We supply kits to robotics courses and to small builders who put their own controller and tools on top. We need a small tracked robot chassis with a metal frame, driven and steered by its two tracks, to serve as the base of those kits.

1. Volume: 2,000 a year.
2. Payload: 5 kg on our deck, which may sit wholly over one row of its fixings.
3. Deck: 80 mm wide, mounted low between the tracks. Its M3 screws lie 15 and 30 mm either side of the centre line, in two rows 60 mm apart along the vehicle.
4. Brackets: the frame's sides must take our M3 sensor brackets, made for a grid of 15 by 10 mm.
5. Size: at most 220 mm long, 230 mm wide and 65 mm high at any track setting, without deck.
6. Mass: at most 0.8 kg without deck, controller and battery.
7. Speed: at least 0.35 m/s on the flat without payload.
8. Pull: climb a 15 degree ramp and turn on the spot on a flat floor, both with full payload. The tracks must stay on.
9. Ground clearance: at least 10 mm.
10. Supply: 9 V for the drives and 5 V for sensors, both from the customer's controller. Battery and controller are outside this request.
11. Feedback: the controller must know the direction of each track and its travel to 2 mm or better.
12. Surroundings: indoors and dry underfoot, in room air from heated winter rooms to humid summers.
13. Assembly: by students with hex keys, small spanners and a screwdriver. They must be able to set the tracks again without removing a wheel or opening the frame.

---

**What the tracks have to pull**

At the limits of the brief the vehicle weighs 5.8 kg, or 57 N. I assume track drag of 0.1 of the weight and floor grip of at most 0.8.

- Ramp: 57 × sin 15° + 0.1 × 57 × cos 15° = 20.3 N, or 10.1 N a track.
- Turn on the spot: with 132 mm of track on the floor and 159 mm between the middles of their treads, skidding needs 0.8 × 57 × 132 / (4 × 159) = 9.5 N a track. Drag makes it 12.3 N.

Two cases load the wheels. On a crest, the two wheels at one end may carry everything, 28.5 N each. In a turn with the payload over one row of fixings, the wheels at that end carry 49 × 30 / 66 = 22 N. One of them may carry it alone, with 18 N sideways at the floor. The track's own pull comes on top.

**Two motors that don't fit end to end**

A 25 mm gearmotor with its encoder and cap is 71 mm long. Two on one axis need 142 mm between the side plates. The plates, wheels and tracks add 58 mm a side, so the vehicle would be 258 mm wide against a limit of 230.

I therefore put one motor at the front on one side and the other at the rear on the other. The plates stand 90 mm apart and the vehicle is 206 mm wide. Each side is the same assembly turned by 180 degrees, so one plate drawing serves both.

**Frame**

A single folded tray would also hold the motors, but then the wheels and tracks must be fitted to a bulky frame. Two flat plates let each side be built lying on a bench.

The plates are 3 mm aluminium 6061-T6, 150 × 30 mm, laser cut and anodised. The motor screws must be countersunk, because the turning coupling starts 1.8 mm off the plate and would meet a cap head. The countersink is 1.8 mm deep, so 2 mm sheet would leave 0.2 mm under it.

Two cross members of 3 mm aluminium 5052-H32, each with two bends, join the plates and carry the deck. With all 49 N at mid-span of one member, the section beside its 10 mm hole sees 49 × 90 / 4 / 22.5 mm³ = 49 MPa, a quarter of yield.

**Track: links or a belt**

A moulded rubber belt is one piece, but it needs steady tension to keep its teeth engaged, and that would load the motor's output bearing. A chain of links runs slightly slack, and a broken link can be changed.

Each track has 53 links of PA6 at 8 mm pitch on 1 mm stainless pins. At 212,000 links a year, injection moulding is the clear process. It asks for draft, and for pin holes formed by cores from both edges.

Two rows of guide horns run between the discs of the free wheels, with 0.3 mm at each side. They are there to hold the track on in a turn, which is to be tested.

**Three axles a side**

The sprocket, a middle wheel and an idler stand 66 mm apart. Without the middle wheel, 132 mm of track would be unsupported. The middle wheel sits 1.1 mm low: 0.3 mm because the straight run lies that much further out than the wheels' rims, and 0.8 mm to keep load on it in a turn.

Each free wheel is two 47 mm aluminium discs on brass posts. At 16,000 discs a year they are stamped, and their bearing seats reamed. Each disc holds one 4 × 7 × 2.5 mm flanged bearing. The turned stainless axle has a 4 mm journal, whose root sees (22 × 11.1 + 18 × 29.5) / 6.2 = 125 MPa in a turn. If the motor then stalls, 36 N in both runs of the track pulls the idler with 73 N, and the root sees 181 MPa, still under the 205 MPa or so at which soft 303 steel yields.

The idler's slot gives 2 mm inward and 4 mm outward. Damp air may lengthen PA6 by 0.7 %, which is 3 mm of track and takes 1.5 mm of the slot.

**Drive**

| For one sprocket, 25.6 mm pitch radius | N m |
|---|---|
| Ramp | 0.26 |
| Turn on the spot | 0.31 |
| Motor, rated at 1.2 A | 0.29 |
| Motor at 2 A | 0.45 |
| Motor at stall, 4.5 A | 0.93 |

The ramp is within the rating. A turn exceeds it for a short time and stays under 2 A if the load lies evenly along the tracks. If the end wheels carry it all, skidding doubles and the turn needs (19 + 2.9) × 0.0256 = 0.56 N m. The middle axles therefore sit 0.8 mm lower than a level track needs. Of that I allow 0.2 mm for play in the screw holes, 0.2 mm for the places of the holes, 0.2 mm for rims and links and 0.1 mm for bending, 0.7 mm in all. Play of 0.2 mm either way where the cross members meet the plates could also twist one plate against the other and lower an end by 2 × 0.2 × 66 / 60 = 0.44 mm. The frame screws are therefore tightened with both tracks pressed on a flat table. The price is rocking by about 1 mm at the ends. With the load on them and one end, skidding needs at most 0.8 × 57 × 66 / (2 × 159) = 9.5 N a track.

The sprocket is two laser-cut discs of 20 teeth, 28 mm apart on brass posts. A turned aluminium coupling carries them on the motor shaft. Its bore floor stands on the shaft's end, which puts both rows of teeth in their lanes without measuring.

The weak place is the motor's output. The sprocket's middle is 27 mm beyond a bush only 7.5 mm long. On the crest the shaft sees 28.5 × 25 / 5.2 = 137 MPa in bending at its flat, and 222 MPa if the track stalls there with 36 N. In a turn it sees (22 × 25 + 18 × 29.5) / 5.2 = 208 MPa, and 270 MPa if the track then stalls. These are static sums. The shaft turns under its load, so the bending reverses with every half turn, and the notch at the end of the flat raises it. The motor's steel isn't known, so the shaft's fatigue strength isn't shown and must be worked out from the maker's data. The bush will wear. An outboard bearing would cure this. It needs a second plate of about 35 g a side, plus bearing and spacers, which would use up nearly all the mass left. Shaft and bush therefore stay open: if the fatigue sum or a life test fails, that bearing must go in and the vehicle be weighed again.

**Encoder and leads**

A four-pole magnet on the rotor's tail passes two Hall latches. That gives two pulses a rotor turn on each channel, a quarter period apart, so direction is known. Through 74.8 to 1 this is 150 pulses for 160 mm of track, or 1.07 mm each.

One six-way socket a side carries the motor and sensor leads. It bears 2 A for long. The fuse described below bears less, so the customer's controller must limit current to 2 A for a few seconds and to 1.2 A for long, and cut a track whose encoder stands still. A student's program may fail to do this, and a stalled motor then makes 9 × 4.5 = 40 W of heat, so each encoder board has a resettable fuse in its motor lead. It holds 1.5 A at room temperature, which leaves about 1.2 A, the motor's rating, at 50 °C, and it trips at 3 A. A stall at full voltage therefore opens it until the power is off. Between holding and tripping current it may open in time. A turn takes about 1.3 A, so long turns with a warm motor must be tested. At part voltage a stalled motor may draw almost 3 A without tripping it and make 3² × 2 = 18 W, so the controller's limits are still needed. The time to trip, and the heat that the cap then gets, must be tested in a stall.

The socket faces the floor, and its lowest corner is 13.5 mm up, or 12.4 mm with that end rocked down. The leads must be turned up toward the middle straight away.

**Building it and setting the tracks**

1. Screw the free wheels and motor to the plate, and the sprocket to the motor's shaft.
2. Pin the track flat, wrap it round and close it with the last pin.
3. Bolt the cross members to one side, then add the other side. Before tightening the frame screws, press one end down on a flat table until both tracks bear there and under the middle wheels.
4. Draw out the idlers, clamp them, and push on the encoder caps.

The idler's screw faces the other side's motor. With that motor's cap on, 15 mm is free; with it off, 22 mm. A 2.5 mm key needs about 20.5 mm, so the idler gets a low-head screw and the cap snaps off by hand. Frame, wheel and coupling screws take medium threadlocker. The idler screw is greased instead, so that the axle stands still while the screw turns.

**Check against the brief**

| Need | Verdict |
|---|---|
| 2,000 a year | Processes suit it; tooling not costed |
| 5 kg payload | Met for frame and axles under static load; not shown for fatigue of the output shaft; wear of the output bush to be tested |
| Deck | Met for holes and width: holes as asked, 90 mm between plates. The encoder caps lie only 0.4 mm below the deck, and play in the screw holes can take 0.3 mm of that, so a deck that reaches over them needs washers under it |
| Brackets | Met: M3 holes at 15 × 10 mm in both plates; the cross members and the middle axle take or cover some |
| Size | Met: 191 × 206 × 60 mm, 61 mm high when rocked, and 199 mm long with both idlers fully out |
| Mass | About 0.7 kg estimated; to be weighed |
| Speed | 0.40 m/s at the motor's free 150 rpm. It holds 0.35 m/s up to about 4.5 N of drag a track; to be tested |
| Ramp | Missed for a tall payload until its height is settled. Torque met by calculation, with 11 % in hand; drag to be tested, and so is the nylon's grip, which must reach 0.27. With the payload over one row, the loaded vehicle's centre of gravity must stay under 140 mm from the floor, or it tips in a steady climb. That centre lies 66 − 49 × 30 / 57 = 40 mm inside the end axles, and rocking by 1 degree takes 1 mm of that at a height of 60 mm and 2 mm at 140 mm. With little drag, a start at 2 A pushes with 2 × 0.45 / 0.0256 = 35 N, not 15 N, and tips it from 55 × 39 / 35 = 61 mm; a hard stop downhill tips it sooner. The buyer's limit must be 70 mm, and the controller must spread each start and stop over half a second, which keeps the push to 15 + 5.8 × 0.4 / 0.5 = 20 N |
| Turn on the spot | Torque met by calculation: at most 0.31 N m, and 2 A gives 0.45. With the middle axles level, the end wheels could carry all the load and the turn would need 0.56. Drag and grip to be tested, and so is the warm fuse in long turns |
| Tracks stay on | To be tested |
| Clearance | Met: 13.5 mm at the socket, 15.3 mm at the frame, each up to 1.2 mm less when rocked; plugged leads to be tested |
| Supply | Met for voltage: 9 V motors and 5 V on latches made for 3.5 to 24 V. Open until the buyer confirms that the controller limits current as above |
| Feedback | Met: 1.07 mm, with direction |
| Room air | Met for length by estimate: 1.5 mm of 4 mm take-up used, and the slot could take growth of 1.8 %. The swollen track's fit on the sprocket is to be tested |
| Hand tools | Met for screws and nuts, if the kit comes with boards soldered, magnets and bearings pressed in and tracks pinned flat. Pushing in each track's closing pin is to be tested. The facing encoder cap comes off to set a track |

Open points, which have no part in the model that follows:

- Stall test of the motor fuses: no release without it.
- Output shaft and bush: fatigue sum and life test before release, and an outboard bearing if either fails.
- Payload height, gentle starts and current limits: to be settled with the buyer before delivery; no part waits for them.

design.py (build123d, millimetres) builds the pieces and their assembly, and ends with product, the parts list, where each made piece names the folder of its shop programs. Its other words: bodies: what moves as one, the first standing still; joins: how the copies of a body hold; joints: a tree, each at 0 in the pose drawn; loops: pins that close a linkage; couples: gears, screws, belts and cables; rolls: how it runs on the floor; cables: drawn only; order: each copy with the way it comes from, and how far; show: about six seconds of the product at work; along: threaded on before the wire is fixed; carries: the load of its use; yearly: how many are made in a year; spec: the ratings, loads, sizes and flows of such a product; drives: what moves each axis; tools: tool points with their payload. Part 1 of 2:

FILE: design.py
"""Mini tracked chassis: a ladder frame, two diagonally opposed gearmotors and two tracks of moulded links."""

from math import acos, atan2, cos, degrees, hypot, pi, radians, sin, sqrt, tan

from build123d import *


# Track link: x from the tongue's pin to the grouser's pin, y from the inner edge, z toward the ground
PITCH = 8
LINKS = 53
LINK_W = 44.6
KNUCKLE_R = 1.75
HINGE_GAP = 0.2
HINGE_RANGE = (-9, 44)  # outward to the grouser, inward to the horns
SEAT_RANGE = (0, 30)  # a link lifts off the sprocket about its seated knuckle
SOLE_Z = -KNUCKLE_R  # the face that the wheels run on
BELLY = 0.7  # the two knuckles that seat in the sprocket hang below the sole
WEB_Y = (3.2, 40)
DRAFT, SHUT_OFF = 1, 3  # degrees, from the parting on the plane of the pins: on walls, and where steel shuts on steel
TOOTH_LEAD = (0.5, 1)  # across and up: the chamfer that steers a tooth past the web when a turn pushes the track aside
RIB_Z, RIB_T = 1.7, 0.8
RUNG_X, RUNG_Z = 3.1, 1.1
TONGUES = ((4.1, 7.9), (12.6, 18.4), (23.5, 27.6), (34.3, 38.8))
GROUSER_Z, GROUSER_TOP, GROUSER_L = 3.9, 2, 42.5
GROUSER_INNER_R, GROUSER_OUTER_L, GROUSER_END_Z = 2.5, 5, 0.8
NOTCH_Y, NOTCH_W, NOTCH_DEEP = (10.6, 21.2, 31.4), 2.3, 0.6
MARK_D, MARK_DEEP = 1.4, 0.15  # the round mould mark in the middle notch
WINDOW_Y = (29.8, 33.4)
BAR_X, BAR_W, BAR_Y, BAR_Z = 3.8, 1.2, (27.6, 34.4), (1.8, 2.7)
TAB_L, TAB_Z, TAB_POCKETS = 3.8, 0.5, ((40.2, 41.6), (42.4, 43.8))
HORN_Y, HORN_H, HORN_BASE, HORN_TIP_R, HORN_T, HORN_LEAN = (9.4, 23.8), 6, 3.8, 1.2, 2, 3
PIN_D, PIN_L, PIN_HOLE, TONGUE_HOLE = 1, 42, 1.1, 1.2
PIN_LEAD_IN = 0.3  # the chamfer at the mouth of the outer knuckle
TAKE_UP = (TONGUE_HOLE - PIN_D) / 2  # the tongues' hole is set back by its play, which a taut track would add to every pitch
PIN_HEAD_D, PIN_HEAD_L = 1.15, 2.5  # knurled, tight in the outer knuckle

# Discs
TEETH = 20
PITCH_R = PITCH / 2 / sin(pi / TEETH)
TIP_R, ROOT_R = 26.8, PITCH_R - KNUCKLE_R - BELLY - 0.05
TOOTH_BASE, TOOTH_TIP, TOOTH_TIP_ROUND, TOOTH_ROOT_ROUND = 3.9, 1.5, 0.9, 2
DISC_T = 2
WHEEL_D = 47
WINDOW_R, WINDOW_ANGLE, WINDOW_ROUND = (11, 18.5), 70, 1
SPOKES = 3
INDEX_D = 3
WHEEL_SCREW_R, WHEEL_INDEX_R = 8.5, 17
SPROCKET_SCREW_R, SPROCKET_INDEX_R = 10, 18
M3_CLEAR, M4_CLEAR = 3.2, 4.2
POST_AF, SHORT_POST, LONG_POST, POST_THREAD = 4.7, 17, 28, 7.5

# Frame
AXLE_X = (LINKS - TEETH) / 4 * PITCH
MIDDLE_DROP = 0.8  # the middle axles sit so much lower than a level track needs, more than the tolerances add up to, so that the ends never carry all the load
AXLE_Z = PITCH_R + GROUSER_Z + MIDDLE_DROP
SHEET_T = 3
INNER_W = 90
PLATE_L, PLATE_H, PLATE_ROUND = 150, 30, 4
GRID_X, GRID_Z = 15, 10
SPARE_HOLE = (65, 11)
LARGE_HOLE_D = 4.2
SLOT_IN, SLOT_OUT = 2, 4  # the idler slides in a slot to tension the track, by more than the half pitch that one link makes
MEMBER_X, MEMBER_W, MEMBER_TOP, MEMBER_H = 2 * GRID_X, 25, 14, 29
BEND_R = 3  # the least that the brake gives
MEMBER_CENTRE_D, MEMBER_HOLE_D, TAB_ROUND = 10, 4, 2
PLATE_Y = INNER_W / 2 + SHEET_T
MIDDLE_Z = -0.3 - MIDDLE_DROP  # the middle wheel bears on the track's lower run

# Wheels and their axles, by distance from the vehicle's middle plane
TRACK_Y = 58.2
SPROCKET_Y = TRACK_Y + 0.6
WHEEL_Y = SPROCKET_Y + (LONG_POST - SHORT_POST) / 2
WHEEL_W, SPROCKET_W = SHORT_POST + 2 * DISC_T, LONG_POST + 2 * DISC_T
BEARING_BORE, BEARING_D, BEARING_W, FLANGE_D, FLANGE_T, RING_D = 4, 7, 2.5, 8.2, 0.6, 5.2  # MF74ZZ
SEAT_D = 6.99  # reamed, a light press on the outer ring, which its flange and the axle also keep in
LEAD_IN = 0.3
WASHER_D, WASHER_T = 16, 1
AXLE_D, JOURNAL_D, SHOULDER_D, SHOULDER_L, END_PLAY = 6, 3.98, 4.9, 0.5, 0.4
FOOT_EDGE = 0.1  # only broken, to leave the foot a wide ring to stand on
AXLE_BODY = WHEEL_Y - FLANGE_T - PLATE_Y - WASHER_T
AXLE_L = AXLE_BODY + WHEEL_W + 2 * FLANGE_T + END_PLAY
AXLE_THREADS = ((4, 9), (2, 6))  # size and depth, at the foot and at the tip
COUPLING_D, COUPLING_L = 12, 39
COUPLING_PILOT, REAM_SHORT, COUPLING_THREAD = 3.8, 0.2, 8  # what the reamer leaves at the floor lies in the shaft's chamfer
COUPLING_Y = SPROCKET_Y + DISC_T + LONG_POST - COUPLING_L
COUPLING_FLAT, COUPLING_FIT = 5.2, 0.1  # the flat keys the inner disc
COUPLING_STEP = SPROCKET_Y - COUPLING_Y - 0.3  # the flat runs on past the inner disc, so that only the outer disc seats
SET_SCREW_Z, SET_SCREW_ANGLE = (2.8, 6.8), 60

# Gearmotor: z along the output, from the mounting face. The usual face of a 25 mm spur gearmotor: 7 mm boss, 2 x M3 at 17
GEARBOX_D, GEARBOX_L, END_PLATE_T, SLEEVE_T, SPIGOT_L = 25, 24, 4.5, 0.4, 0.5
BOSS_D, BOSS_H, MOUNT_PITCH = 7, 2.5, 17
SHAFT_D, SHAFT_FLAT, SHAFT_L, FLAT_L = 4, 3.5, 14.5, 10
COUPLING_BORE_DEEP = INNER_W / 2 + SHAFT_L - COUPLING_Y  # pushed home, the bore's flat floor stands on the shaft's end and the teeth lie in their lanes
MODULE = 0.4
STAGES = ((12, 22), (12, 20), (10, 22), (10, 22), (10, 22), (10, 23))  # pinion and wheel, 74.83 to 1
SHIFT, OUTPUT_SHIFT, BACKLASH = 0.3, 0.2, 0.06
FACES, FACE_GAP = (1.2, 1.4, 1.8, 2, 2.4, 3.2), 0.3  # each wheel is wider than the one before
GEAR_PIN_D, GEAR_PIN_SEAT, GEAR_PLAY = 1.5, 2, 0.05
GEAR_Z = [-GEARBOX_L + END_PLATE_T + SPIGOT_L + 0.4 + sum(FACES[:k]) + k * FACE_GAP for k in range(len(FACES) + 1)]
CAN_D, CAN_L, CAN_T, BELL_L, BELL_SPIGOT = 24.4, 30.8, 0.8, 1.4, 3
KEY_W, KEY_L, KEY_ANGLE = 2, 2.5, 25
STAKE_L, STAKE_DEEP, STAKE_SPAN = 2.8, 0.15, 50  # the can's rim is staked onto the end bell between the keys
TAG_ANGLE = 22  # the motor is clocked on its gearbox, so that the socket looks down and toward the vehicle's middle
ROTOR_D, ROTOR_L, ROTOR_SHAFT_D = 16, 16, 2
TAG_PITCH, TAG_W, TAG_T, TAG_L = 18.3, 2, 0.4, 4.4  # as on a 370 motor
CAN_END = -GEARBOX_L - CAN_L
BELL_END = CAN_END - BELL_L

# Encoder
BOARD_D, BOARD_T, BOARD_HOLE = 24.4, 1.6, 4
BOARD_Z = BELL_END - 1.8
TONGUE_W, TONGUE_R = 14, 11.5  # the flat under the socket stays inside the cap
SOCKET_WAYS, SOCKET_PITCH, SOCKET_SIZE, SOCKET_PIN_R = 6, 2, (13.9, 7.6, 4.8), 9  # JST S6B-PH-K
SOCKET_HOLE, TAG_HOLE = 0.75, 2.3
HALL_R, HALL_ANGLES = 5.6, (22.5, 157.5)  # a quarter period apart under four poles
FUSE_R, FUSE_SIZE = 8.7, (4.6, 3.2, 1.2)  # size 1812, between the magnet's rim and the cap
MAGNET_D, MAGNET_T, MAGNET_GAP = 14, 2.5, 2
MAGNET_TOP = BOARD_T + MAGNET_GAP + MAGNET_T
HUB_D, HUB_L, HUB_FLOOR, HUB_PRESS = 7, 4, 0.7, 0.03  # the magnet's acetal hub takes the press, and its floor stops on the shaft's end
HUB_GROOVE = 0.5  # the bonded ferrite is moulded into it
CAP_D, CAP_END_D, CAP_L, CAP_T, CAP_RIM = 27.2, 26.2, 14.3, 1.5, 1.3
CAP_PLAY, CAP_LEDGE = 0.1, 0.4
CAP_LIFT = 9  # drawn back so far, the cap clears the socket and the magnet
CAP_NOTCH, CAP_NOTCH_ANGLES = 3, (70, 110)
CAP_BARB, BARB_BACK, BARB_LAND = 0.3, 32, 0.1  # its back leans so many degrees from the pull, to strip off the core and to let go by hand
BARB_ANGLES, BARB_SPAN = (-38, 90, 218), 16  # on the tab between the notches and on both free corners of the skirt, where it gives

STANCE = {"left": (72, -36, 163), "right": (216, 140, 119)}

UP = (Align.CENTER, Align.CENTER, Align.MIN)
DOWN = (Align.CENTER, Align.CENTER, Align.MAX)


def polar(r, angle):
    return r * cos(radians(angle)), r * sin(radians(angle))


def across(y):
    """The plane of a link's side profile at y, facing the outer edge; its own y points to the wheels."""
    return Plane((0, y, 0), x_dir=(1, 0, 0), z_dir=(0, 1, 0))


def turned(*profile):
    """A half section of (r, z) points, to revolve about z."""
    with BuildSketch(Plane.XZ) as section:
        Polygon(*profile, align=None)
    return section.sketch


# ---------------------------------------------------------------- frame

MOTOR_SCREWS = [(-AXLE_X, side * MOUNT_PITCH / 2) for side in (1, -1)]
GRID_HOLES = [(i * GRID_X, j * GRID_Z) for i in range(-3, 4) for j in (-1, 0, 1)]
PLATE_HOLES = [(x, z, LARGE_HOLE_D if abs(x) == 3 * GRID_X and z > 0 else M3_CLEAR) for x, z in GRID_HOLES if x or z]
PLATE_HOLES += [(0, MIDDLE_Z, M4_CLEAR), (*SPARE_HOLE, M3_CLEAR), (-AXLE_X, 0, BOSS_D + 0.2)]
COUNTERSINK_D = 6.8


def make_side_plate():
    """Lies flat, z outboard; the motor's seat is at -x."""
    with BuildPart() as plate:
        with BuildSketch():
            RectangleRounded(PLATE_L, PLATE_H, PLATE_ROUND)
            for x, z, d in PLATE_HOLES:
                with Locations((x, z)):
                    Circle(d / 2, mode=Mode.SUBTRACT)
            with Locations((AXLE_X + (SLOT_OUT - SLOT_IN) / 2, 0)):
                SlotCenterToCenter(SLOT_IN + SLOT_OUT, M4_CLEAR, mode=Mode.SUBTRACT)
        extrude(amount=SHEET_T)
        with Locations(*[(x, z, SHEET_T) for x, z in MOTOR_SCREWS]):
            CounterSinkHole(M3_CLEAR / 2, COUNTERSINK_D / 2, counter_sink_angle=90)
    return plate.part


MEMBER_HOLES = [(i * GRID_X, MEMBER_HOLE_D if i else MEMBER_CENTRE_D) for i in range(-2, 3)]
TAB_HOLES_Z = (0, -GRID_Z)


def make_cross_member():
    """Spans y; z = 0 is the height of the axles."""
    with BuildPart() as member:
        with BuildSketch(Plane.YZ) as section:
            with Locations((0, MEMBER_TOP - MEMBER_H)):
                Rectangle(INNER_W, MEMBER_H, align=(Align.CENTER, Align.MIN))
                fillet(section.vertices().group_by(Axis.Y)[-1], BEND_R + SHEET_T)
                Rectangle(INNER_W - 2 * SHEET_T, MEMBER_H - SHEET_T, align=(Align.CENTER, Align.MIN), mode=Mode.SUBTRACT)
            fillet([v for v in section.vertices() if abs(v.Y - MEMBER_TOP + SHEET_T) < 1e-6], BEND_R)
        extrude(amount=MEMBER_W / 2, both=True)
        fillet(member.edges().filter_by(Axis.Y).group_by(Axis.Z)[0], TAB_ROUND)
        for y, d in MEMBER_HOLES:
            with Locations((0, y, MEMBER_TOP)):
                Hole(d / 2)
        with BuildSketch(Plane.XZ):
            with Locations(*[(0, z) for z in TAB_HOLES_Z]):
                Circle(M3_CLEAR / 2)
        extrude(amount=INNER_W, both=True, mode=Mode.SUBTRACT)
    return member.part


# ---------------------------------------------------------------- wheels


def disc_openings(screw_r, index_r):
    """Three windows, a screw hole on each spoke, and the index hole on the spoke along x."""
    with BuildSketch() as window:
        Circle(WINDOW_R[1])
        Circle(WINDOW_R[0], mode=Mode.SUBTRACT)
        Polygon((0, 0), polar(WHEEL_D, -WINDOW_ANGLE / 2), polar(WHEEL_D, WINDOW_ANGLE / 2), align=None, mode=Mode.INTERSECT)
        fillet([v for v in window.vertices() if abs(v.Y) > 1], WINDOW_ROUND)
    with BuildSketch() as openings:
        with PolarLocations(0, SPOKES, 180 / SPOKES):
            add(window.sketch)
        with PolarLocations(screw_r, SPOKES):
            Circle(M3_CLEAR / 2)
        with Locations((index_r, 0)):
            Circle(INDEX_D / 2)
    return openings.sketch


def sprocket_outline():
    flank = [(ROOT_R, TOOTH_BASE / 2), (TIP_R, TOOTH_TIP / 2)]
    tooth = [(r, -w) for r, w in flank] + flank[::-1]
    with BuildSketch() as outline:
        Polygon(*[polar(r, 360 * k / TEETH + degrees(w / r)) for k in range(TEETH) for r, w in tooth], align=None)
        roots = [v for v in outline.vertices() if hypot(v.X, v.Y) < ROOT_R + 0.01]
        fillet(roots, TOOTH_ROOT_ROUND)
        fillet([v for v in outline.vertices() if hypot(v.X, v.Y) > TIP_R - 0.01], TOOTH_TIP_ROUND)
    return outline.sketch


def make_wheel_disc():
    with BuildPart() as disc:
        with BuildSketch():
            Circle(WHEEL_D / 2)
            add(disc_openings(WHEEL_SCREW_R, WHEEL_INDEX_R), mode=Mode.SUBTRACT)
        extrude(amount=DISC_T)
        with Locations((0, 0, DISC_T)):
            CounterSinkHole(SEAT_D / 2, SEAT_D / 2 + LEAD_IN, counter_sink_angle=90)  # seat of an MF74ZZ
    return disc.part


def make_outer_sprocket_disc():
    with BuildPart() as disc:
        with BuildSketch():
            add(sprocket_outline())
            add(disc_openings(SPROCKET_SCREW_R, SPROCKET_INDEX_R), mode=Mode.SUBTRACT)
            Circle(M4_CLEAR / 2, mode=Mode.SUBTRACT)
        extrude(amount=DISC_T)
    return disc.part


def make_inner_sprocket_disc():
    with BuildSketch() as seat:
        Circle(COUPLING_D / 2 + COUPLING_FIT)
        with Locations(Rot(0, 0, SET_SCREW_ANGLE) * Pos(COUPLING_FLAT + COUPLING_FIT, 0)):
            Rectangle(COUPLING_D, COUPLING_D, align=(Align.MIN, Align.CENTER), mode=Mode.SUBTRACT)
    with BuildPart() as disc:
        with BuildSketch():
            add(sprocket_outline())
            add(disc_openings(SPROCKET_SCREW_R, SPROCKET_INDEX_R), mode=Mode.SUBTRACT)
            add(seat.sketch, mode=Mode.SUBTRACT)
        extrude(amount=DISC_T)
    return disc.part


THREAD_PITCH = {2: 0.4, 3: 0.5, 4: 0.7}
MOUTH, TAP_ROOM = 0.15, 2  # the chamfer of a tapped hole, and how far its drill goes past the thread


def drill_point(d):
    return d / 2 / tan(radians(59))


def tapped_hole(size, depth, top=None):
    """Half section of a blind thread with its tap drill, up from z = 0 or down from top."""
    core = size - THREAD_PITCH[size]
    section = [(0, 0), (size / 2 + MOUTH, 0), (size / 2, MOUTH), (size / 2, depth), (core / 2, depth), (core / 2, depth + TAP_ROOM), (0, depth + TAP_ROOM + drill_point(core))]
    return turned(*section) if top is None else turned(*[(r, top - z) for r, z in section[::-1]])


def hexagon_post(length):
    with BuildPart() as post:
        with BuildSketch():
            RegularPolygon(POST_AF / 2, 6, major_radius=False)
        extrude(amount=length)
        revolve(tapped_hole(3, POST_THREAD), Axis.Z, mode=Mode.SUBTRACT)
        revolve(tapped_hole(3, POST_THREAD, length), Axis.Z, mode=Mode.SUBTRACT)
    return post.part


def make_short_post():
    return hexagon_post(SHORT_POST)


def make_long_post():
    return hexagon_post(LONG_POST)


AXLE_PROFILE = [(AXLE_D / 2 - FOOT_EDGE, 0), (AXLE_D / 2, FOOT_EDGE), (AXLE_D / 2, AXLE_BODY - SHOULDER_L), (SHOULDER_D / 2, AXLE_BODY - SHOULDER_L), (SHOULDER_D / 2, AXLE_BODY),
                (JOURNAL_D / 2, AXLE_BODY), (JOURNAL_D / 2, AXLE_L - LEAD_IN), (JOURNAL_D / 2 - LEAD_IN, AXLE_L)]


def make_stub_axle():
    foot, tip = AXLE_THREADS
    with BuildPart() as axle:
        revolve(turned((0, 0), *AXLE_PROFILE, (0, AXLE_L)), Axis.Z)
        revolve(tapped_hole(*foot), Axis.Z, mode=Mode.SUBTRACT)
        revolve(tapped_hole(*tip, AXLE_L), Axis.Z, mode=Mode.SUBTRACT)
    return axle.part


def make_coupling():
    """The set screws and the flat look along +x."""
    with BuildPart() as coupling:
        Cylinder(COUPLING_D / 2, COUPLING_L, align=UP)
        chamfer(coupling.edges().filter_by(GeomType.CIRCLE), LEAD_IN)
        bore, pilot, reamed = SHAFT_D / 2, COUPLING_PILOT / 2, COUPLING_BORE_DEEP - REAM_SHORT  # reamed H7 for the 4 mm motor shaft
        revolve(turned((0, 0), (bore + LEAD_IN, 0), (bore, LEAD_IN), (bore, reamed), (pilot, reamed), (pilot, COUPLING_BORE_DEEP), (0, COUPLING_BORE_DEEP)), Axis.Z, mode=Mode.SUBTRACT)
        revolve(tapped_hole(4, COUPLING_THREAD, COUPLING_L), Axis.Z, mode=Mode.SUBTRACT)
        with Locations((COUPLING_FLAT, 0, COUPLING_STEP)):
            Box(COUPLING_D, COUPLING_D, COUPLING_L, align=(Align.MIN, Align.CENTER, Align.MIN), mode=Mode.SUBTRACT)
        with BuildSketch(Plane.YZ):
            with Locations(*[(0, z) for z in SET_SCREW_Z]):
                Circle(1.5)  # M3
        extrude(amount=COUPLING_D, mode=Mode.SUBTRACT)
    return coupling.part


# ---------------------------------------------------------------- track

HINGE_R = KNUCKLE_R + HINGE_GAP
WEB_X = (HINGE_R, PITCH - HINGE_R)
ROOT_X = PITCH - GROUSER_TOP / 2  # web and ribs end inside the grouser
POCKETS = [(a - HINGE_GAP, b + HINGE_GAP) for a, b in TONGUES]  # where the next link's tongues lie under the grouser
LANES = ((-1, WEB_Y[0]), WINDOW_Y)  # where the teeth of the inner and the outer sprocket disc come through
LEAN = tan(radians(DRAFT))


def oblong(x, y):
    return (x[0], y[0]), (x[1], y[0]), (x[1], y[1]), (x[0], y[1])


def drafted(outline, height, angle=DRAFT):
    """A block on the parting plane that tapers away from it, up or down."""
    with BuildPart() as block:
        with BuildSketch():
            Polygon(*outline, align=None)
        extrude(amount=abs(height))
        draft(block.faces().filter_by(Axis.Z, reverse=True), Plane.XY, angle)
        if height < 0:
            mirror(about=Plane.XY, mode=Mode.REPLACE)
    return block.part


def slice_of(profile, a, b):
    """A side profile from y = a to b, both ends drafted from the parting plane."""
    back = PITCH * LEAN
    with BuildPart() as piece:
        extrude(across(a) * profile, b - a)
        with BuildSketch(Plane.YZ):
            Polygon((a, 0), (a + back, -PITCH), (b - back, -PITCH), (b, 0), (b - back, PITCH), (a + back, PITCH), align=None)
        extrude(amount=2 * PITCH, both=True, mode=Mode.INTERSECT)
    return piece.part


def belly_profile():
    """The underside of a knuckle that seats in the sprocket: a smaller round below the knuckle's own."""
    drop = BELLY / (1 - sin(radians(SHUT_OFF)))
    (x0, z0), (x1, z1) = polar(KNUCKLE_R, SHUT_OFF), polar(KNUCKLE_R + BELLY - drop, SHUT_OFF)
    with BuildSketch() as belly:
        with BuildLine():
            Polyline((PITCH - x1, z1 + drop), (PITCH - x0, z0), (PITCH + x0, z0), (PITCH + x1, z1 + drop))
            ThreePointArc((PITCH + x1, z1 + drop), (PITCH, KNUCKLE_R + BELLY), (PITCH - x1, z1 + drop))
        make_face()
    return belly.sketch


def grouser():
    """A bar with leaning flanks on a half round, rounded at both ends and notched on top."""
    with BuildSketch() as profile:
        with BuildLine():
            Polyline((PITCH - KNUCKLE_R, 0), (PITCH - GROUSER_TOP / 2, -GROUSER_Z), (PITCH + GROUSER_TOP / 2, -GROUSER_Z), (PITCH + KNUCKLE_R, 0))
            ThreePointArc((PITCH + KNUCKLE_R, 0), (PITCH, KNUCKLE_R), (PITCH - KNUCKLE_R, 0))
        make_face()
    with BuildPart() as bar:
        extrude(across(0) * profile.sketch, GROUSER_L)
        with BuildSketch(Plane.YZ):
            with BuildLine():
                inner, outer = GROUSER_Z - GROUSER_INNER_R, (GROUSER_L - GROUSER_END_Z * LEAN, GROUSER_END_Z)
                end = Polyline((inner * LEAN, inner), (0, 0), (PITCH * LEAN, -PITCH), (GROUSER_L - PITCH * LEAN, -PITCH), (GROUSER_L, 0), outer)
                corner = TangentArc(end @ 0, (GROUSER_INNER_R, GROUSER_Z), tangent=-(end % 0))
                top = Line(corner @ 1, (GROUSER_L - GROUSER_OUTER_L, GROUSER_Z))
                TangentArc(top @ 1, outer, tangent=(1, 0))
            make_face()
            with Locations(*[(y, GROUSER_Z) for y in NOTCH_Y]):
                Trapezoid(NOTCH_W + 1, 2 * NOTCH_DEEP, 65, rotation=180, mode=Mode.SUBTRACT)
        extrude(amount=2 * PITCH, mode=Mode.INTERSECT)
        with Locations((PITCH, NOTCH_Y[1], GROUSER_Z - NOTCH_DEEP)):
            Cone(MARK_D / 2 - MARK_DEEP, MARK_D / 2, MARK_DEEP, align=DOWN, mode=Mode.SUBTRACT)
    return bar.part


def window_bar():
    return drafted(oblong((BAR_X - BAR_W / 2, BAR_X + BAR_W / 2), BAR_Y), BAR_Z[1], SHUT_OFF)


def guide_horn():
    """Hangs from z = 0, tapered both ways."""
    with BuildPart() as horn:
        with BuildSketch(Plane.XZ):
            with BuildLine():
                Polyline((-HORN_TIP_R, 1 - HORN_H), (-HORN_BASE / 2, 0), (HORN_BASE / 2, 0), (HORN_TIP_R, 1 - HORN_H))
                ThreePointArc((HORN_TIP_R, 1 - HORN_H), (0, -HORN_H), (-HORN_TIP_R, 1 - HORN_H))
            make_face()
        extrude(amount=HORN_T, both=True)
        with BuildSketch(Plane.YZ):
            Trapezoid(HORN_T, HORN_H + 1, 90 - HORN_LEAN, rotation=180, align=(Align.CENTER, Align.MIN))
        extrude(amount=HORN_BASE, both=True, mode=Mode.INTERSECT)
    return horn.part


def make_track_link():
    horn, bar, belly = guide_horn(), grouser(), belly_profile()
    with BuildSketch() as tongue:
        Circle(KNUCKLE_R)
        Polygon((0, -SOLE_Z), (0, -RIB_Z), (HINGE_R + RIB_T / 4, -RIB_Z), (HINGE_R + RIB_T / 4, -SOLE_Z), align=None)
    with BuildSketch() as root:
        add(belly)
        with Locations((PITCH, -SOLE_Z)):
            Rectangle(PITCH, PITCH, align=Align.MAX, mode=Mode.INTERSECT)
    with BuildPart() as link:
        # the web and the bar across its window, less a lane for each row of teeth
        add(drafted(oblong((WEB_X[0], ROOT_X), (0, WEB_Y[1])), SOLE_Z))
        add(window_bar())
        with BuildSketch(Plane.YZ):
            wide, high = TOOTH_LEAD
            side = [(wide, SOLE_Z), (-(SOLE_Z + high) * LEAN, SOLE_Z + high), (-BAR_Z[0] * LEAN, BAR_Z[0])]
            for a, b in LANES:
                Polygon(*[(b + y, z) for y, z in side], *[(a - y, z) for y, z in side[::-1]], align=None)
        extrude(amount=2 * PITCH, mode=Mode.SUBTRACT)

        # the grouser on its row of knuckles, with a belly in each lane and a pocket for each tongue of the next link
        add(bar)
        add(slice_of(root.sketch, 0, WEB_Y[1]))
        for a, b in ((0, WEB_Y[0] - HINGE_GAP), (WINDOW_Y[0] + HINGE_GAP, WINDOW_Y[1] - HINGE_GAP)):
            add(slice_of(belly, a, b))
        flare = PITCH * LEAN
        for a, b in POCKETS:
            with Locations((0, 0, -PITCH)):
                add(drafted(oblong((WEB_X[1] - flare, 2 * PITCH), (a - flare, b + flare)), PITCH + HINGE_R), mode=Mode.SUBTRACT)

        # four tongues, each with two flared ribs that run back into the grouser
        for (a, b), (c, d) in zip(TONGUES, POCKETS):
            add(slice_of(tongue.sketch, a, b))
            left = max(c - RIB_T, *[lane[1] for lane in LANES if lane[1] < c])
            nose, back = HINGE_R - RIB_T / 2, HINGE_R + RIB_T / 2
            add(drafted([(nose, a + 0.1), (WEB_X[1], left), (ROOT_X, left), (ROOT_X, c), (WEB_X[1], c), (back, a + RIB_T),
                         (back, b - RIB_T), (WEB_X[1], d), (ROOT_X, d), (ROOT_X, d + RIB_T), (WEB_X[1], d + RIB_T), (nose, b - 0.1)], RIB_Z))
        for (_, a), (b, _) in zip(TONGUES[:2], TONGUES[1:3]):
            add(drafted(oblong((RUNG_X - RIB_T / 2, RUNG_X + RIB_T / 2), (a, b)), RUNG_Z))

        # the tab on the outer edge
        tab = ((PITCH - TAB_L) / 2, (PITCH + TAB_L) / 2)
        add(drafted(oblong(tab, (POCKETS[-1][1], LINK_W)), SOLE_Z))
        add(drafted([(tab[0], TONGUES[-1][1] - 0.1), (tab[1], POCKETS[-1][1] + 0.1), (tab[1], LINK_W), (tab[0], LINK_W)], TAB_Z))
        with Locations((0, 0, TAB_Z)):
            for y in TAB_POCKETS:
                add(drafted(oblong((tab[0] + RIB_T, tab[1] - RIB_T), y), -TAB_Z), mode=Mode.SUBTRACT)

        # two guide horns, which run between the discs of the free wheels
        with Locations(*[(PITCH / 2, y, SOLE_Z) for y in HORN_Y]):
            add(horn)

        # the pin holes; the pin goes in from the outer edge
        with BuildSketch(across(0)):
            with Locations((TAKE_UP, 0)):
                Circle(TONGUE_HOLE / 2)
        extrude(amount=LINK_W, mode=Mode.SUBTRACT)
        with Locations(across(GROUSER_L) * Pos(PITCH, 0)):
            CounterSinkHole(PIN_HOLE / 2, PIN_HOLE / 2 + PIN_LEAD_IN, LINK_W, counter_sink_angle=90)
    return link.part


PIN_PROFILE = [(0, 0), (PIN_D / 2 - 0.2, 0), (PIN_D / 2, 0.4), (PIN_D / 2, PIN_L - PIN_HEAD_L - 0.3), (PIN_HEAD_D / 2, PIN_L - PIN_HEAD_L), (PIN_HEAD_D / 2, PIN_L), (0, PIN_L)]


def make_track_pin():
    with BuildPart() as pin:
        revolve(turned(*PIN_PROFILE), Axis.Z)
    return pin.part


def pin_at(t):
    """Where a pin stands (x, z about the axles' height), t pitches on from the sprocket's top, going down round its front."""
    t %= LINKS
    if t >= LINKS / 2:
        x, z = pin_at(t - LINKS / 2)
        return -x, min(-z, PITCH_R)  # the upper run stays straight
    if t > TEETH / 2:
        x = -AXLE_X + (t - TEETH / 2) * PITCH
        return x, -PITCH_R - MIDDLE_DROP * (1 - (x / AXLE_X) ** 2) ** 2  # the lower run bends down to the middle wheel
    x, z = polar(PITCH_R, 90 + t * 360 / TEETH)
    return x - AXLE_X, z


def link_angle(t):
    """The direction of the link whose tongues hold pin t."""
    (x0, z0), (x1, z1) = pin_at(t), pin_at(t + 1)
    return degrees(atan2(z1 - z0, x1 - x0))


# ---------------------------------------------------------------- gearmotor (bought

PIN_R = MODULE * sum(STAGES[0]) / 2
PIN_SPAN = MODULE * sum(STAGES[1]) / 2
GEAR_PINS = [(side * PIN_SPAN / 2, sqrt(PIN_R**2 - PIN_SPAN**2 / 4)) for side in (-1, 1)]
GEAR_AXES = [(0, 0), *[GEAR_PINS[k % 2] for k in range(len(STAGES) - 1)], (0, 0)]  # rotor, five clusters, output
PILLARS = [(side * MOUNT_PITCH / 2, 0) for side in (-1, 1)]
INSIDE = (-GEARBOX_L + END_PLATE_T + SPIGOT_L, -END_PLATE_T - SPIGOT_L)


def spur_gear(teeth, shift):
    """Involute teeth of 20 degrees, the first along x."""
    pressure, pitch_r = radians(20), MODULE * teeth / 2
    base, root, tip = pitch_r * cos(pressure), pitch_r - MODULE * (1.25 - shift), pitch_r + MODULE * (0.95 + shift)
    thick = MODULE * (pi / 2 + 2 * shift * tan(pressure)) - BACKLASH / 2

    def half(r):
        a = acos(min(base / r, 1))
        return degrees(thick / 2 / pitch_r + tan(pressure) - pressure - tan(a) + a)

    radii = (root, (max(base, root) + tip) / 2 - 0.1, tip)
    with BuildSketch() as gear:
        with BuildLine():
            for k in range(teeth):
                at = 360 * k / teeth
                rise, fall = ([polar(r, at + side * half(r)) for r in radii] for side in (-1, 1))
                ThreePointArc(*rise)
                Line(rise[-1], fall[-1])
                ThreePointArc(*fall[::-1])
                Line(fall[0], polar(root, at + 360 / teeth - half(root)))
        make_face()
    return gear.sketch


def gear_angles(output):
    """The angle of rotor, clusters and output at which all teeth are in mesh."""
    angles = [output]
    for (pinion, wheel), (px, py), (wx, wy) in list(zip(STAGES, GEAR_AXES, GEAR_AXES[1:]))[::-1]:
        line = degrees(atan2(py - wy, px - wx))
        angles.insert(0, line + 180 - (0.5 - (line - angles[0]) * wheel / 360 % 1) * 360 / pinion)
    return angles


def make_gearbox_front():
    with BuildPart() as front:
        Cylinder(GEARBOX_D / 2, END_PLATE_T, align=DOWN)
        chamfer(front.edges().filter_by(GeomType.CIRCLE), 0.15)
        Cylinder(GEARBOX_D / 2 - SLEEVE_T, END_PLATE_T + SPIGOT_L, align=DOWN)
        with Locations(*PILLARS):
            Cylinder(1.8, -INSIDE[0], align=DOWN)
            CounterBoreHole(1, 2, 1.8)
        with Locations((0, MOUNT_PITCH / 2), (0, -MOUNT_PITCH / 2)):
            Hole(1.5, END_PLATE_T + SPIGOT_L)  # M3
        Hole(BOSS_D / 2)
        with Locations(*[(x, y, INSIDE[1]) for x, y in GEAR_PINS]):
            Cylinder(GEAR_PIN_D / 2, GEAR_PIN_SEAT, align=UP, mode=Mode.SUBTRACT)
    return front.part


def make_gearbox_rear():
    with BuildPart() as rear:
        with Locations((0, 0, -GEARBOX_L)):
            Cylinder(GEARBOX_D / 2, END_PLATE_T, align=UP)
            chamfer(rear.edges().filter_by(GeomType.CIRCLE), 0.15)
            Cylinder(GEARBOX_D / 2 - SLEEVE_T, END_PLATE_T + SPIGOT_L, align=UP)
        with Locations((0, 0, INSIDE[0])):
            Hole(3.2)
            with Locations(*PILLARS):
                Hole(1, 4)
            with Locations(*GEAR_PINS):
                Hole(GEAR_PIN_D / 2, GEAR_PIN_SEAT)
    return rear.part


def make_gearbox_sleeve():
    with BuildPart() as sleeve:
        with BuildSketch(Plane.XY.offset(-END_PLATE_T)):
            Circle(GEARBOX_D / 2)
            Circle(GEARBOX_D / 2 - SLEEVE_T, mode=Mode.SUBTRACT)
        extrude(amount=2 * END_PLATE_T - GEARBOX_L)
    return sleeve.part


def make_gearbox_screw():
    with BuildPart() as screw:
        Cylinder(1.9, 1.5, align=UP)
        Cylinder(1, 21, align=DOWN)
        with Locations((0, 0, 1.5)):
            Box(2.2, 0.5, 1, align=DOWN, mode=Mode.SUBTRACT)
            Box(0.5, 2.2, 1, align=DOWN, mode=Mode.SUBTRACT)
    return screw.part


def make_output_bush():
    with BuildPart() as bush:
        with Locations((0, 0, INSIDE[1])):
            Cylinder(BOSS_D / 2, BOSS_H - INSIDE[1], align=UP)
        Hole(SHAFT_D / 2 + 0.01)
    return bush.part


def cluster_end(stage):
    return min(GEAR_Z[stage + 2], INSIDE[1] - FACE_GAP) - GEAR_PLAY


def gear_pin(first, last):
    """A fixed pin between the plates, with a spacer before its first cluster and behind its last."""
    with BuildPart() as pin:
        with Locations((0, 0, INSIDE[0] - GEAR_PIN_SEAT)):
            Cylinder(GEAR_PIN_D / 2, INSIDE[1] - INSIDE[0] + 2 * GEAR_PIN_SEAT, align=UP)
        for a, b in ((INSIDE[0], GEAR_Z[first] - GEAR_PLAY), (cluster_end(last) + GEAR_PLAY, INSIDE[1])):
            with Locations((0, 0, a)):
                Cylinder(1.3, b - a, align=UP)
    return pin.part


def make_first_gear_pin():
    return gear_pin(0, 4)


def make_second_gear_pin():
    return gear_pin(1, 3)


def cluster(stage):
    """The wheel of one stage, in one with the pinion of the next."""
    with BuildPart() as gear:
        extrude(spur_gear(STAGES[stage][1], -SHIFT), FACES[stage])
        extrude(spur_gear(STAGES[stage + 1][0], SHIFT), cluster_end(stage) - GEAR_Z[stage])
        Hole(GEAR_PIN_D / 2 + 0.02)
    return gear.part


def make_first_cluster():
    return cluster(0)


def make_second_cluster():
    return cluster(1)


def make_third_cluster():
    return cluster(2)


def make_fourth_cluster():
    return cluster(3)


def make_fifth_cluster():
    return cluster(4)


def make_output_shaft():
    """With its wheel and retaining ring; the flat looks along +x."""
    foot = GEAR_Z[5]
    with BuildPart() as shaft:
        extrude(Pos(0, 0, foot) * spur_gear(STAGES[-1][1], OUTPUT_SHIFT), FACES[-1])
        with Locations((0, 0, foot)):
            Cylinder(SHAFT_D / 2 - 0.01, SHAFT_L - foot, align=UP)
        chamfer(shaft.edges().group_by(Axis.Z)[-1], LEAD_IN)
        with Locations((0, 0, BOSS_H + 0.1)):
            Cylinder(3, 0.6, align=UP)
        with Locations((SHAFT_FLAT - SHAFT_D / 2, 0, SHAFT_L)):
            Box(SHAFT_D, SHAFT_D, FLAT_L, align=(Align.MIN, Align.CENTER, Align.MAX), mode=Mode.SUBTRACT)
    return shaft.part


def bell_keys():
    """The four keys of the end bell, which lie in notches of the can."""
    with BuildSketch(Plane.XY.offset(CAN_END)) as keys:
        with PolarLocations(CAN_D / 2, 4, KEY_ANGLE):
            Rectangle(2 * CAN_T + 1, KEY_W)
        Circle(CAN_D / 2, mode=Mode.INTERSECT)
    return keys.sketch


def make_motor_can():
    """A 370 can with its front bush."""
    with BuildPart() as can:
        with Locations((0, 0, -GEARBOX_L)):
            Cylinder(CAN_D / 2, CAN_L, align=DOWN)
            fillet(can.edges().group_by(Axis.Z)[-1], 0.7)
            Cylinder(3.2, 2, align=UP)
        with Locations((0, 0, CAN_END)):
            Cylinder(CAN_D / 2 - CAN_T, CAN_L - CAN_T, align=UP, mode=Mode.SUBTRACT)
        Hole(ROTOR_SHAFT_D / 2 + 0.02)
        extrude(bell_keys(), KEY_L, mode=Mode.SUBTRACT)
        with Locations((0, 0, -GEARBOX_L - 3)), PolarLocations(CAN_D / 2 + 0.9, 2, KEY_ANGLE):
            Sphere(1.3, mode=Mode.SUBTRACT)  # dimples that stop the magnets
        stake = turned(*oblong((CAN_D / 2 - STAKE_DEEP, CAN_D), (CAN_END, CAN_END + STAKE_L)))
        for k in range(4):
            revolve(Rot(0, 0, KEY_ANGLE + 45 + 90 * k - STAKE_SPAN / 2) * stake, Axis.Z, STAKE_SPAN, mode=Mode.SUBTRACT)
    return can.part


ROTOR_Z = -GEARBOX_L - 5 - ROTOR_L
COMMUTATOR_D, COMMUTATOR_L = 5, 5


def make_field_magnet():
    with BuildPart() as magnet:
        inner, outer = ROTOR_D / 2 + 0.4, CAN_D / 2 - CAN_T
        revolve(turned((inner, ROTOR_Z - 1), (outer, ROTOR_Z - 1), (outer, ROTOR_Z + ROTOR_L + 1), (inner, ROTOR_Z + ROTOR_L + 1)), Axis.Z, 130)
    return magnet.part


def make_brush():
    """A carbon on its arm, with the solder tag that comes out through the end bell."""
    with BuildPart() as brush:
        with Locations((TAG_PITCH / 2, 0, BELL_END - TAG_L)):
            Box(TAG_T, TAG_W, TAG_L + BELL_L + BELL_SPIGOT, align=UP)
        with Locations((COMMUTATOR_D / 2 + 0.02, 0, CAN_END + BELL_SPIGOT)):
            Box(3, 2.4, 2.4, align=(Align.MIN, Align.CENTER, Align.MAX))
            Box(TAG_PITCH / 2 - COMMUTATOR_D / 2, TAG_T, TAG_W, align=(Align.MIN, Align.CENTER, Align.MAX))
    return brush.part


def make_end_bell():
    """With the rear bush, and a slit for each tag."""
    with BuildPart() as bell:
        extrude(bell_keys(), KEY_L)
        with Locations((0, 0, CAN_END)):
            Cylinder(CAN_D / 2, BELL_L, align=DOWN)
            Cylinder(CAN_D / 2 - CAN_T, BELL_SPIGOT, align=UP)
            Cylinder(TAG_PITCH / 2 + TAG_T / 2, BELL_SPIGOT, align=UP, mode=Mode.SUBTRACT)
            with PolarLocations(TAG_PITCH / 2, 2, TAG_ANGLE):
                Box(TAG_T, TAG_W, 2 * BELL_SPIGOT, mode=Mode.SUBTRACT)
        with Locations((0, 0, BELL_END)):
            Cylinder(2.8, BELL_END - BOARD_Z, align=DOWN)
        Hole(ROTOR_SHAFT_D / 2 + 0.02)
    return bell.part


def make_rotor():
    """Shaft, pinion, three-pole stack and commutator."""
    tail = BOARD_Z - MAGNET_TOP + HUB_FLOOR
    with BuildPart() as rotor:
        with BuildSketch(Plane.XY.offset(ROTOR_Z)):
            Circle(ROTOR_D / 2)
            Circle(ROTOR_D / 2 - 1.2, mode=Mode.SUBTRACT)
            with PolarLocations(ROTOR_D / 2, 3, 60):
                Rectangle(4, 1.8, mode=Mode.SUBTRACT)
            with PolarLocations(ROTOR_D / 4 - 0.3, 3):
                Rectangle(ROTOR_D / 2 - 0.8, 2)
            Circle(2.2)
        extrude(amount=ROTOR_L)
        with Locations((0, 0, tail)):
            Cylinder(ROTOR_SHAFT_D / 2, GEAR_Z[1] - FACE_GAP / 2 - tail, align=UP)
        with Locations((0, 0, CAN_END + 0.1)):
            Cylinder(COMMUTATOR_D / 2, COMMUTATOR_L, align=UP)
        with Locations((0, 0, -GEARBOX_L - CAN_T - 0.1)):
            Cylinder(2, 1, align=DOWN)
        extrude(Pos(0, 0, GEAR_Z[1] - FACE_GAP / 2) * spur_gear(STAGES[0][0], SHIFT), -3)
    return rotor.part


def make_winding():
    with BuildPart() as coil:
        with BuildSketch(Plane.YZ.offset(2.6)):
            with Locations((0, ROTOR_Z + ROTOR_L / 2)):
                RectangleRounded(6.4, ROTOR_L + 4.4, 2.5)
                Rectangle(2, ROTOR_L, mode=Mode.SUBTRACT)
        extrude(amount=3.3)
    return coil.part


# ---------------------------------------------------------------- encoder: z from the board's underside, away from the motor

SOCKET_PINS = [((k - (SOCKET_WAYS - 1) / 2) * SOCKET_PITCH, -SOCKET_PIN_R) for k in range(SOCKET_WAYS)]
TAGS = [(side * TAG_PITCH / 2, 0) for side in (-1, 1)]


def make_encoder_board():
    with BuildPart() as board:
        with BuildSketch():
            Circle(BOARD_D / 2)
            with Locations((0, -TONGUE_R)):
                Rectangle(TONGUE_W, TONGUE_R, align=(Align.CENTER, Align.MIN))
                Rectangle(BOARD_D, TONGUE_R, align=(Align.CENTER, Align.MAX), mode=Mode.SUBTRACT)
            Circle(BOARD_HOLE / 2, mode=Mode.SUBTRACT)
            with Locations(*TAGS):
                Circle(TAG_HOLE / 2, mode=Mode.SUBTRACT)
            with Locations(*SOCKET_PINS):
                Circle(SOCKET_HOLE / 2, mode=Mode.SUBTRACT)
        extrude(amount=BOARD_T)
    return board.part


def make_socket():
    """JST S6B-PH-K, mouth toward -y; the origin lies between its legs on the board."""
    wide, deep, high = SOCKET_SIZE
    legs = [(x, 0) for x, _ in SOCKET_PINS]
    with BuildPart() as socket:
        with Locations((0, 1.35, 0)):
            Box(wide, deep, high, align=(Align.CENTER, Align.MAX, Align.MIN))
        with Locations((0, 1.35 - deep, 0.6)):
            Box(wide - 1.2, 4.8, high - 1.2, align=(Align.CENTER, Align.MIN, Align.MIN), mode=Mode.SUBTRACT)
            Box(wide - 5, 3, high, align=(Align.CENTER, Align.MIN, Align.MIN), mode=Mode.SUBTRACT)  # the plug's key
        with Locations((0, 1.35 - deep, high - 1.9)):
            Box(wide, 2, 0.8, align=(Align.CENTER, Align.MIN, Align.CENTER), mode=Mode.SUBTRACT)  # a slit in each side wall
        with Locations(*legs):
            Box(0.5, 0.5, 3, align=DOWN)
            with Locations((0, 0, high / 2)):
                Box(0.5, 4.8, 0.5, align=(Align.CENTER, Align.MAX, Align.CENTER))
    return socket.part


def make_hall_sensor():
    """SOT-23."""
    with BuildPart() as sensor:
        Box(1.3, 2.9, 1.1, align=UP)
        with Locations((-0.9, -0.95), (-0.9, 0.95), (0.9, 0)):
            Box(0.7, 0.4, 0.3, align=UP)
    return sensor.part


def make_motor_fuse():
    with BuildPart() as fuse:
        Box(*FUSE_SIZE, align=UP)
    return fuse.part


def hub_groove():
    return turned(*oblong((HUB_D / 2 - HUB_GROOVE, HUB_D / 2), (-MAGNET_T / 2 - HUB_GROOVE, -MAGNET_T / 2 + HUB_GROOVE)))


def make_magnet_disc():
    """Hangs from z = 0, its far face, as its hub does."""
    with BuildPart() as magnet:
        Cylinder(MAGNET_D / 2, MAGNET_T, align=DOWN)
        Hole(HUB_D / 2)
        revolve(hub_groove(), Axis.Z)
    return magnet.part


def make_magnet_hub():
    bore = (ROTOR_SHAFT_D - HUB_PRESS) / 2
    with BuildPart() as hub:
        revolve(turned((0, 0), (0, -HUB_FLOOR), (bore, -HUB_FLOOR), (bore, LEAD_IN - HUB_L), (bore + LEAD_IN, -HUB_L), (HUB_D / 2, -HUB_L), (HUB_D / 2, 0)), Axis.Z)
        revolve(hub_groove(), Axis.Z, mode=Mode.SUBTRACT)
    return hub.part


CAP_SEAT_R = BOARD_D / 2 + CAP_PLAY
CAP_TOP = CAP_L - CAP_RIM
CAP_MOUTH_R = CAP_SEAT_R + (BOARD_T + CAP_RIM) * LEAN
CAP_INSIDE = [(CAP_MOUTH_R, -CAP_RIM), (CAP_SEAT_R, BOARD_T), (BOARD_D / 2 - CAP_LEDGE, BOARD_T), (BOARD_D / 2 - CAP_LEDGE - 0.15, CAP_TOP - CAP_T)]


def make_encoder_cap():
    """Stops on the board's rim with a ledge; three short barbs, ramped both ways."""
    crest_r, slope = BOARD_D / 2 - CAP_BARB, tan(radians(BARB_BACK))
    crest_z, root_r = -CAP_BARB / slope, CAP_MOUTH_R + 0.1
    barb = turned((CAP_MOUTH_R, -CAP_RIM), (root_r, -CAP_RIM), (root_r, crest_z + (root_r - crest_r) / slope), (crest_r, crest_z), (crest_r, crest_z - BARB_LAND))
    with BuildPart() as cap:
        revolve(turned((0, CAP_TOP - CAP_T), *CAP_INSIDE[::-1], (CAP_D / 2, -CAP_RIM), (CAP_END_D / 2, CAP_TOP), (0, CAP_TOP)), Axis.Z)
        fillet(cap.edges().filter_by(GeomType.CIRCLE).filter_by_position(Axis.Z, CAP_TOP - CAP_T, CAP_TOP), CAP_T / 2)
        for angle in BARB_ANGLES:
            revolve(Rot(0, 0, angle - BARB_SPAN / 2) * barb, Axis.Z, BARB_SPAN)
        for angle, wide, top in ((-90, TONGUE_W + 0.3, BOARD_T + SOCKET_SIZE[2] + 0.2), *[(a, CAP_NOTCH, CAP_NOTCH - CAP_RIM) for a in CAP_NOTCH_ANGLES]):
            with BuildSketch(Plane.YZ.rotated((0, 0, angle))):
                with Locations((0, -CAP_RIM)):
                    Trapezoid(wide + 2 * (top + CAP_RIM) * tan(radians(SHUT_OFF)), top + CAP_RIM, 90 - SHUT_OFF, align=(Align.CENTER, Align.MIN))
            extrude(amount=CAP_D, mode=Mode.SUBTRACT)
    return cap.part


# ---------------------------------------------------------------- standard parts


def socket_screw(d, length, head_d, head_h, key):
    """A cylindrical head with a hexagon socket."""
    with BuildPart() as screw:
        Cylinder(head_d / 2, head_h, align=UP)
        chamfer(screw.edges().group_by(Axis.Z)[-1], d / 12)
        Cylinder(d / 2, length, align=DOWN)
        chamfer(screw.edges().group_by(Axis.Z)[0], d / 9)
        with BuildSketch(Plane.XY.offset(head_h)):
            RegularPolygon(key / 2, 6, major_radius=False)
        extrude(amount=-0.55 * head_h, mode=Mode.SUBTRACT)
    return screw.part


def make_disc_screw():
    return socket_screw(3, 8, 5.5, 3, 2.5)


def make_frame_screw():
    return socket_screw(3, 10, 5.5, 3, 2.5)


def make_idler_screw():
    return socket_screw(4, 12, 7, 2.8, 2.5)


def make_axle_screw():
    return socket_screw(4, 10, 7, 4, 3)


def make_hub_screw():
    return socket_screw(4, 8, 7, 4, 3)


def make_motor_screw():
    with BuildPart() as screw:
        revolve(turned((0, -8), (1.2, -8), (1.5, -7.7), (1.5, -1.86), (3.36, 0), (0, 0)), Axis.Z)
        with BuildSketch():
            RegularPolygon(1, 6, major_radius=False)
        extrude(amount=-1.3, mode=Mode.SUBTRACT)
    return screw.part

def make_tip_screw():
    with BuildPart() as screw:
        Cylinder(2, 1.6, align=UP)
        fillet(screw.edges().group_by(Axis.Z)[-1], 0.8)
        Cylinder(1, 5, align=DOWN)
        with Locations((0, 0, 1.6)):
            Box(2.1, 0.5, 1, align=DOWN, mode=Mode.SUBTRACT)
            Box(0.5, 2.1, 1, align=DOWN, mode=Mode.SUBTRACT)
    return screw.part


SET_SCREW_L = 4


def make_set_screw():
    with BuildPart() as screw:
        Cylinder(1.5, SET_SCREW_L, align=DOWN)
        chamfer(screw.edges().group_by(Axis.Z)[0], 0.36)
        with BuildSketch():
            RegularPolygon(0.75, 6, major_radius=False)
        extrude(amount=-1.56, mode=Mode.SUBTRACT)
    return screw.part


def make_frame_nut():
    with BuildPart() as nut:
        with BuildSketch():
            RegularPolygon(2.75, 6, major_radius=False)
        extrude(amount=2.4)
        revolve(turned((1.5, 0), (2.75, 0), (3.3, 0.35), (3.3, 2.05), (2.75, 2.4), (1.5, 2.4)), Axis.Z, mode=Mode.INTERSECT)
    return nut.part


def ring(bore, outside, thick):
    with BuildPart() as washer:
        Cylinder(outside / 2, thick, align=UP)
        Hole(bore / 2)
    return washer.part


TIP_WASHER_T = 0.3


def make_tip_washer():
    return ring(2.2, 5, TIP_WASHER_T)


def make_axle_washer():
    return ring(4.3, WASHER_D, WASHER_T)


def make_bearing_inner_ring():
    return ring(BEARING_BORE, RING_D, BEARING_W)


def make_bearing_outer_ring():
    """With its shields; the flange stands on z = 0."""
    with BuildPart() as outer:
        Cylinder(FLANGE_D / 2, FLANGE_T, align=UP)
        Cylinder(BEARING_D / 2, BEARING_W, align=UP)
        Hole(RING_D / 2 + 0.03)
        Cylinder(BEARING_D / 2 - 0.3, 0.2, align=UP, mode=Mode.SUBTRACT)
    return outer.part


# ---------------------------------------------------------------- places

SIDES = {"left": Pos(0, 0, AXLE_Z), "right": Pos(0, 0, AXLE_Z) * Rot(0, 0, 180)}  # the vehicle heads toward -x
LEFT, RIGHT = (0, -1, 0), (0, 1, 0)
OUTWARD, INWARD = {"left": LEFT, "right": RIGHT}, {"left": RIGHT, "right": LEFT}
OVER = Rot(0, 180, 0)
FIRST_PIN = TEETH / 4 - 1.5  # each track is counted from the link just above the one that lies halfway round its sprocket
CLOSING_PIN = -13.5  # in the upper run
FREE_AXLES = ((0, MIDDLE_Z), (AXLE_X, 0))


def outboard(side, x, y, z=0, angle=0):
    """A place on one side, y from the middle plane, with its own z pointing outboard."""
    return SIDES[side] * Pos(x, -y, z) * Rot(90, 0, 0) * Rot(0, 0, angle)


def link_place(side, k):
    x, z = pin_at(FIRST_PIN + k)
    return outboard(side, x, TRACK_Y, z, link_angle(FIRST_PIN + k)) * Rot(90, 0, 0)


def spokes(r):
    return [Rot(0, 0, 360 * k / SPOKES) * Pos(r, 0, 0) for k in range(SPOKES)]


if __name__ == "__main__":
    wheels = [outboard(side, x, WHEEL_Y, z, angle) for side in SIDES for (x, z), angle in zip(FREE_AXLES, STANCE[side][1:])]
    axles = [outboard(side, x, PLATE_Y + WASHER_T, z) for side in SIDES for x, z in FREE_AXLES]
    sprockets = [outboard(side, -AXLE_X, SPROCKET_Y, 0, STANCE[side][0]) for side in SIDES]
    couplings = [outboard(side, -AXLE_X, COUPLING_Y, 0, STANCE[side][0] + SET_SCREW_ANGLE) for side in SIDES]
    motors = [outboard(side, -AXLE_X, INNER_W / 2) for side in SIDES]
    boards = [m * Rot(0, 0, TAG_ANGLE) * Pos(0, 0, BOARD_Z) * OVER for m in motors]
    gears = [[m * Pos(*axis) * Rot(0, 0, angle) for axis, angle in zip(GEAR_AXES, gear_angles(STANCE[side][0] + SET_SCREW_ANGLE))] for m, side in zip(motors, SIDES)]
    bolts = [outboard(side, x, PLATE_Y, z) for side in SIDES for x in (-MEMBER_X, MEMBER_X) for z in TAB_HOLES_Z]
    bearings = [w * p for w in wheels for p in (Pos(0, 0, -FLANGE_T), Pos(0, 0, WHEEL_W + FLANGE_T) * OVER)]
    links = [link_place(side, k) for side in SIDES for k in range(LINKS)]

    side_plate, cross_member = make_side_plate(), make_cross_member()
    wheel_disc, inner_disc, outer_disc = make_wheel_disc(), make_inner_sprocket_disc(), make_outer_sprocket_disc()
    short_post, long_post, stub_axle, coupling = make_short_post(), make_long_post(), make_stub_axle(), make_coupling()
    track_link, track_pin = make_track_link(), make_track_pin()
    gearbox_front, gearbox_rear, gearbox_sleeve, gearbox_screw = make_gearbox_front(), make_gearbox_rear(), make_gearbox_sleeve(), make_gearbox_screw()
    output_bush, output_shaft, first_gear_pin, second_gear_pin = make_output_bush(), make_output_shaft(), make_first_gear_pin(), make_second_gear_pin()
    clusters = make_first_cluster(), make_second_cluster(), make_third_cluster(), make_fourth_cluster(), make_fifth_cluster()
    motor_can, field_magnet, end_bell, brush, rotor, winding = make_motor_can(), make_field_magnet(), make_end_bell(), make_brush(), make_rotor(), make_winding()
    encoder_board, socket, hall_sensor, encoder_cap = make_encoder_board(), make_socket(), make_hall_sensor(), make_encoder_cap()
    magnet_disc, magnet_hub, motor_fuse = make_magnet_disc(), make_magnet_hub(), make_motor_fuse()
    disc_screw, frame_screw, frame_nut, motor_screw, set_screw = make_disc_screw(), make_frame_screw(), make_frame_nut(), make_motor_screw(), make_set_screw()
    axle_screw, idler_screw, hub_screw, tip_screw = make_axle_screw(), make_idler_screw(), make_hub_screw(), make_tip_screw()
    axle_washer, tip_washer, inner_ring, outer_ring = make_axle_washer(), make_tip_washer(), make_bearing_inner_ring(), make_bearing_outer_ring()

    assembly = Compound(children=[
        *[outboard(side, 0, INNER_W / 2) * side_plate for side in SIDES],  # Side plate
        *[Pos(x, 0, AXLE_Z) * cross_member for x in (-MEMBER_X, MEMBER_X)],  # Cross member
        *[b * frame_screw for b in bolts],  # Frame screw
        *[b * Pos(0, 0, -2 * SHEET_T) * OVER * frame_nut for b in bolts],  # Frame nut
        *[m * gearbox_front for m in motors],  # Gearbox front
        *[m * gearbox_sleeve for m in motors],  # Gearbox sleeve
        *[m * gearbox_rear for m in motors],  # Gearbox rear
        *[m * Pos(x, y, -1.8) * gearbox_screw for m in motors for x, y in PILLARS],  # Gearbox screw
        *[m * output_bush for m in motors],  # Output bush
        *[m * Pos(*GEAR_PINS[0]) * first_gear_pin for m in motors],  # First gear pin
        *[m * Pos(*GEAR_PINS[1]) * second_gear_pin for m in motors],  # Second gear pin
        *[g[1] * Pos(0, 0, GEAR_Z[0]) * clusters[0] for g in gears],  # First cluster
        *[g[2] * Pos(0, 0, GEAR_Z[1]) * clusters[1] for g in gears],  # Second cluster
        *[g[3] * Pos(0, 0, GEAR_Z[2]) * clusters[2] for g in gears],  # Third cluster
        *[g[4] * Pos(0, 0, GEAR_Z[3]) * clusters[3] for g in gears],  # Fourth cluster
        *[g[5] * Pos(0, 0, GEAR_Z[4]) * clusters[4] for g in gears],  # Fifth cluster
        *[g[-1] * output_shaft for g in gears],  # Output shaft
        *[m * motor_can for m in motors],  # Motor can
        *[m * Rot(0, 0, TAG_ANGLE + a) * field_magnet for m in motors for a in (25, 205)],  # Field magnet
        *[m * end_bell for m in motors],  # End bell
        *[m * Rot(0, 0, TAG_ANGLE + a) * brush for m in motors for a in (0, 180)],  # Brush
        *[g[0] * rotor for g in gears],  # Rotor
        *[g[0] * s * winding for g in gears for s in spokes(0)],  # Winding
        *[b * encoder_board for b in boards],  # Encoder board
        *[b * Pos(0, -SOCKET_PIN_R, BOARD_T) * socket for b in boards],  # Socket
        *[b * Rot(0, 0, a) * Pos(HALL_R, 0, BOARD_T) * hall_sensor for b in boards for a in HALL_ANGLES],  # Hall sensor
        *[b * Pos(0, FUSE_R, BOARD_T) * motor_fuse for b in boards],  # Motor fuse
        *[b * Pos(0, 0, MAGNET_TOP) * magnet_disc for b in boards],  # Magnet disc
        *[b * Pos(0, 0, MAGNET_TOP) * magnet_hub for b in boards],  # Magnet hub
        *[b * encoder_cap for b in boards],  # Encoder cap
        *[outboard(side, x, PLATE_Y, z) * motor_screw for side in SIDES for x, z in MOTOR_SCREWS],  # Motor screw
        *[c * coupling for c in couplings],  # Coupling
        *[c * Pos(SHAFT_FLAT - SHAFT_D / 2 + SET_SCREW_L, 0, z) * Rot(0, 90, 0) * set_screw for c in couplings for z in SET_SCREW_Z],  # Set screw
        *[s * inner_disc for s in sprockets],  # Inner sprocket disc
        *[s * Pos(0, 0, DISC_T + LONG_POST) * outer_disc for s in sprockets],  # Outer sprocket disc
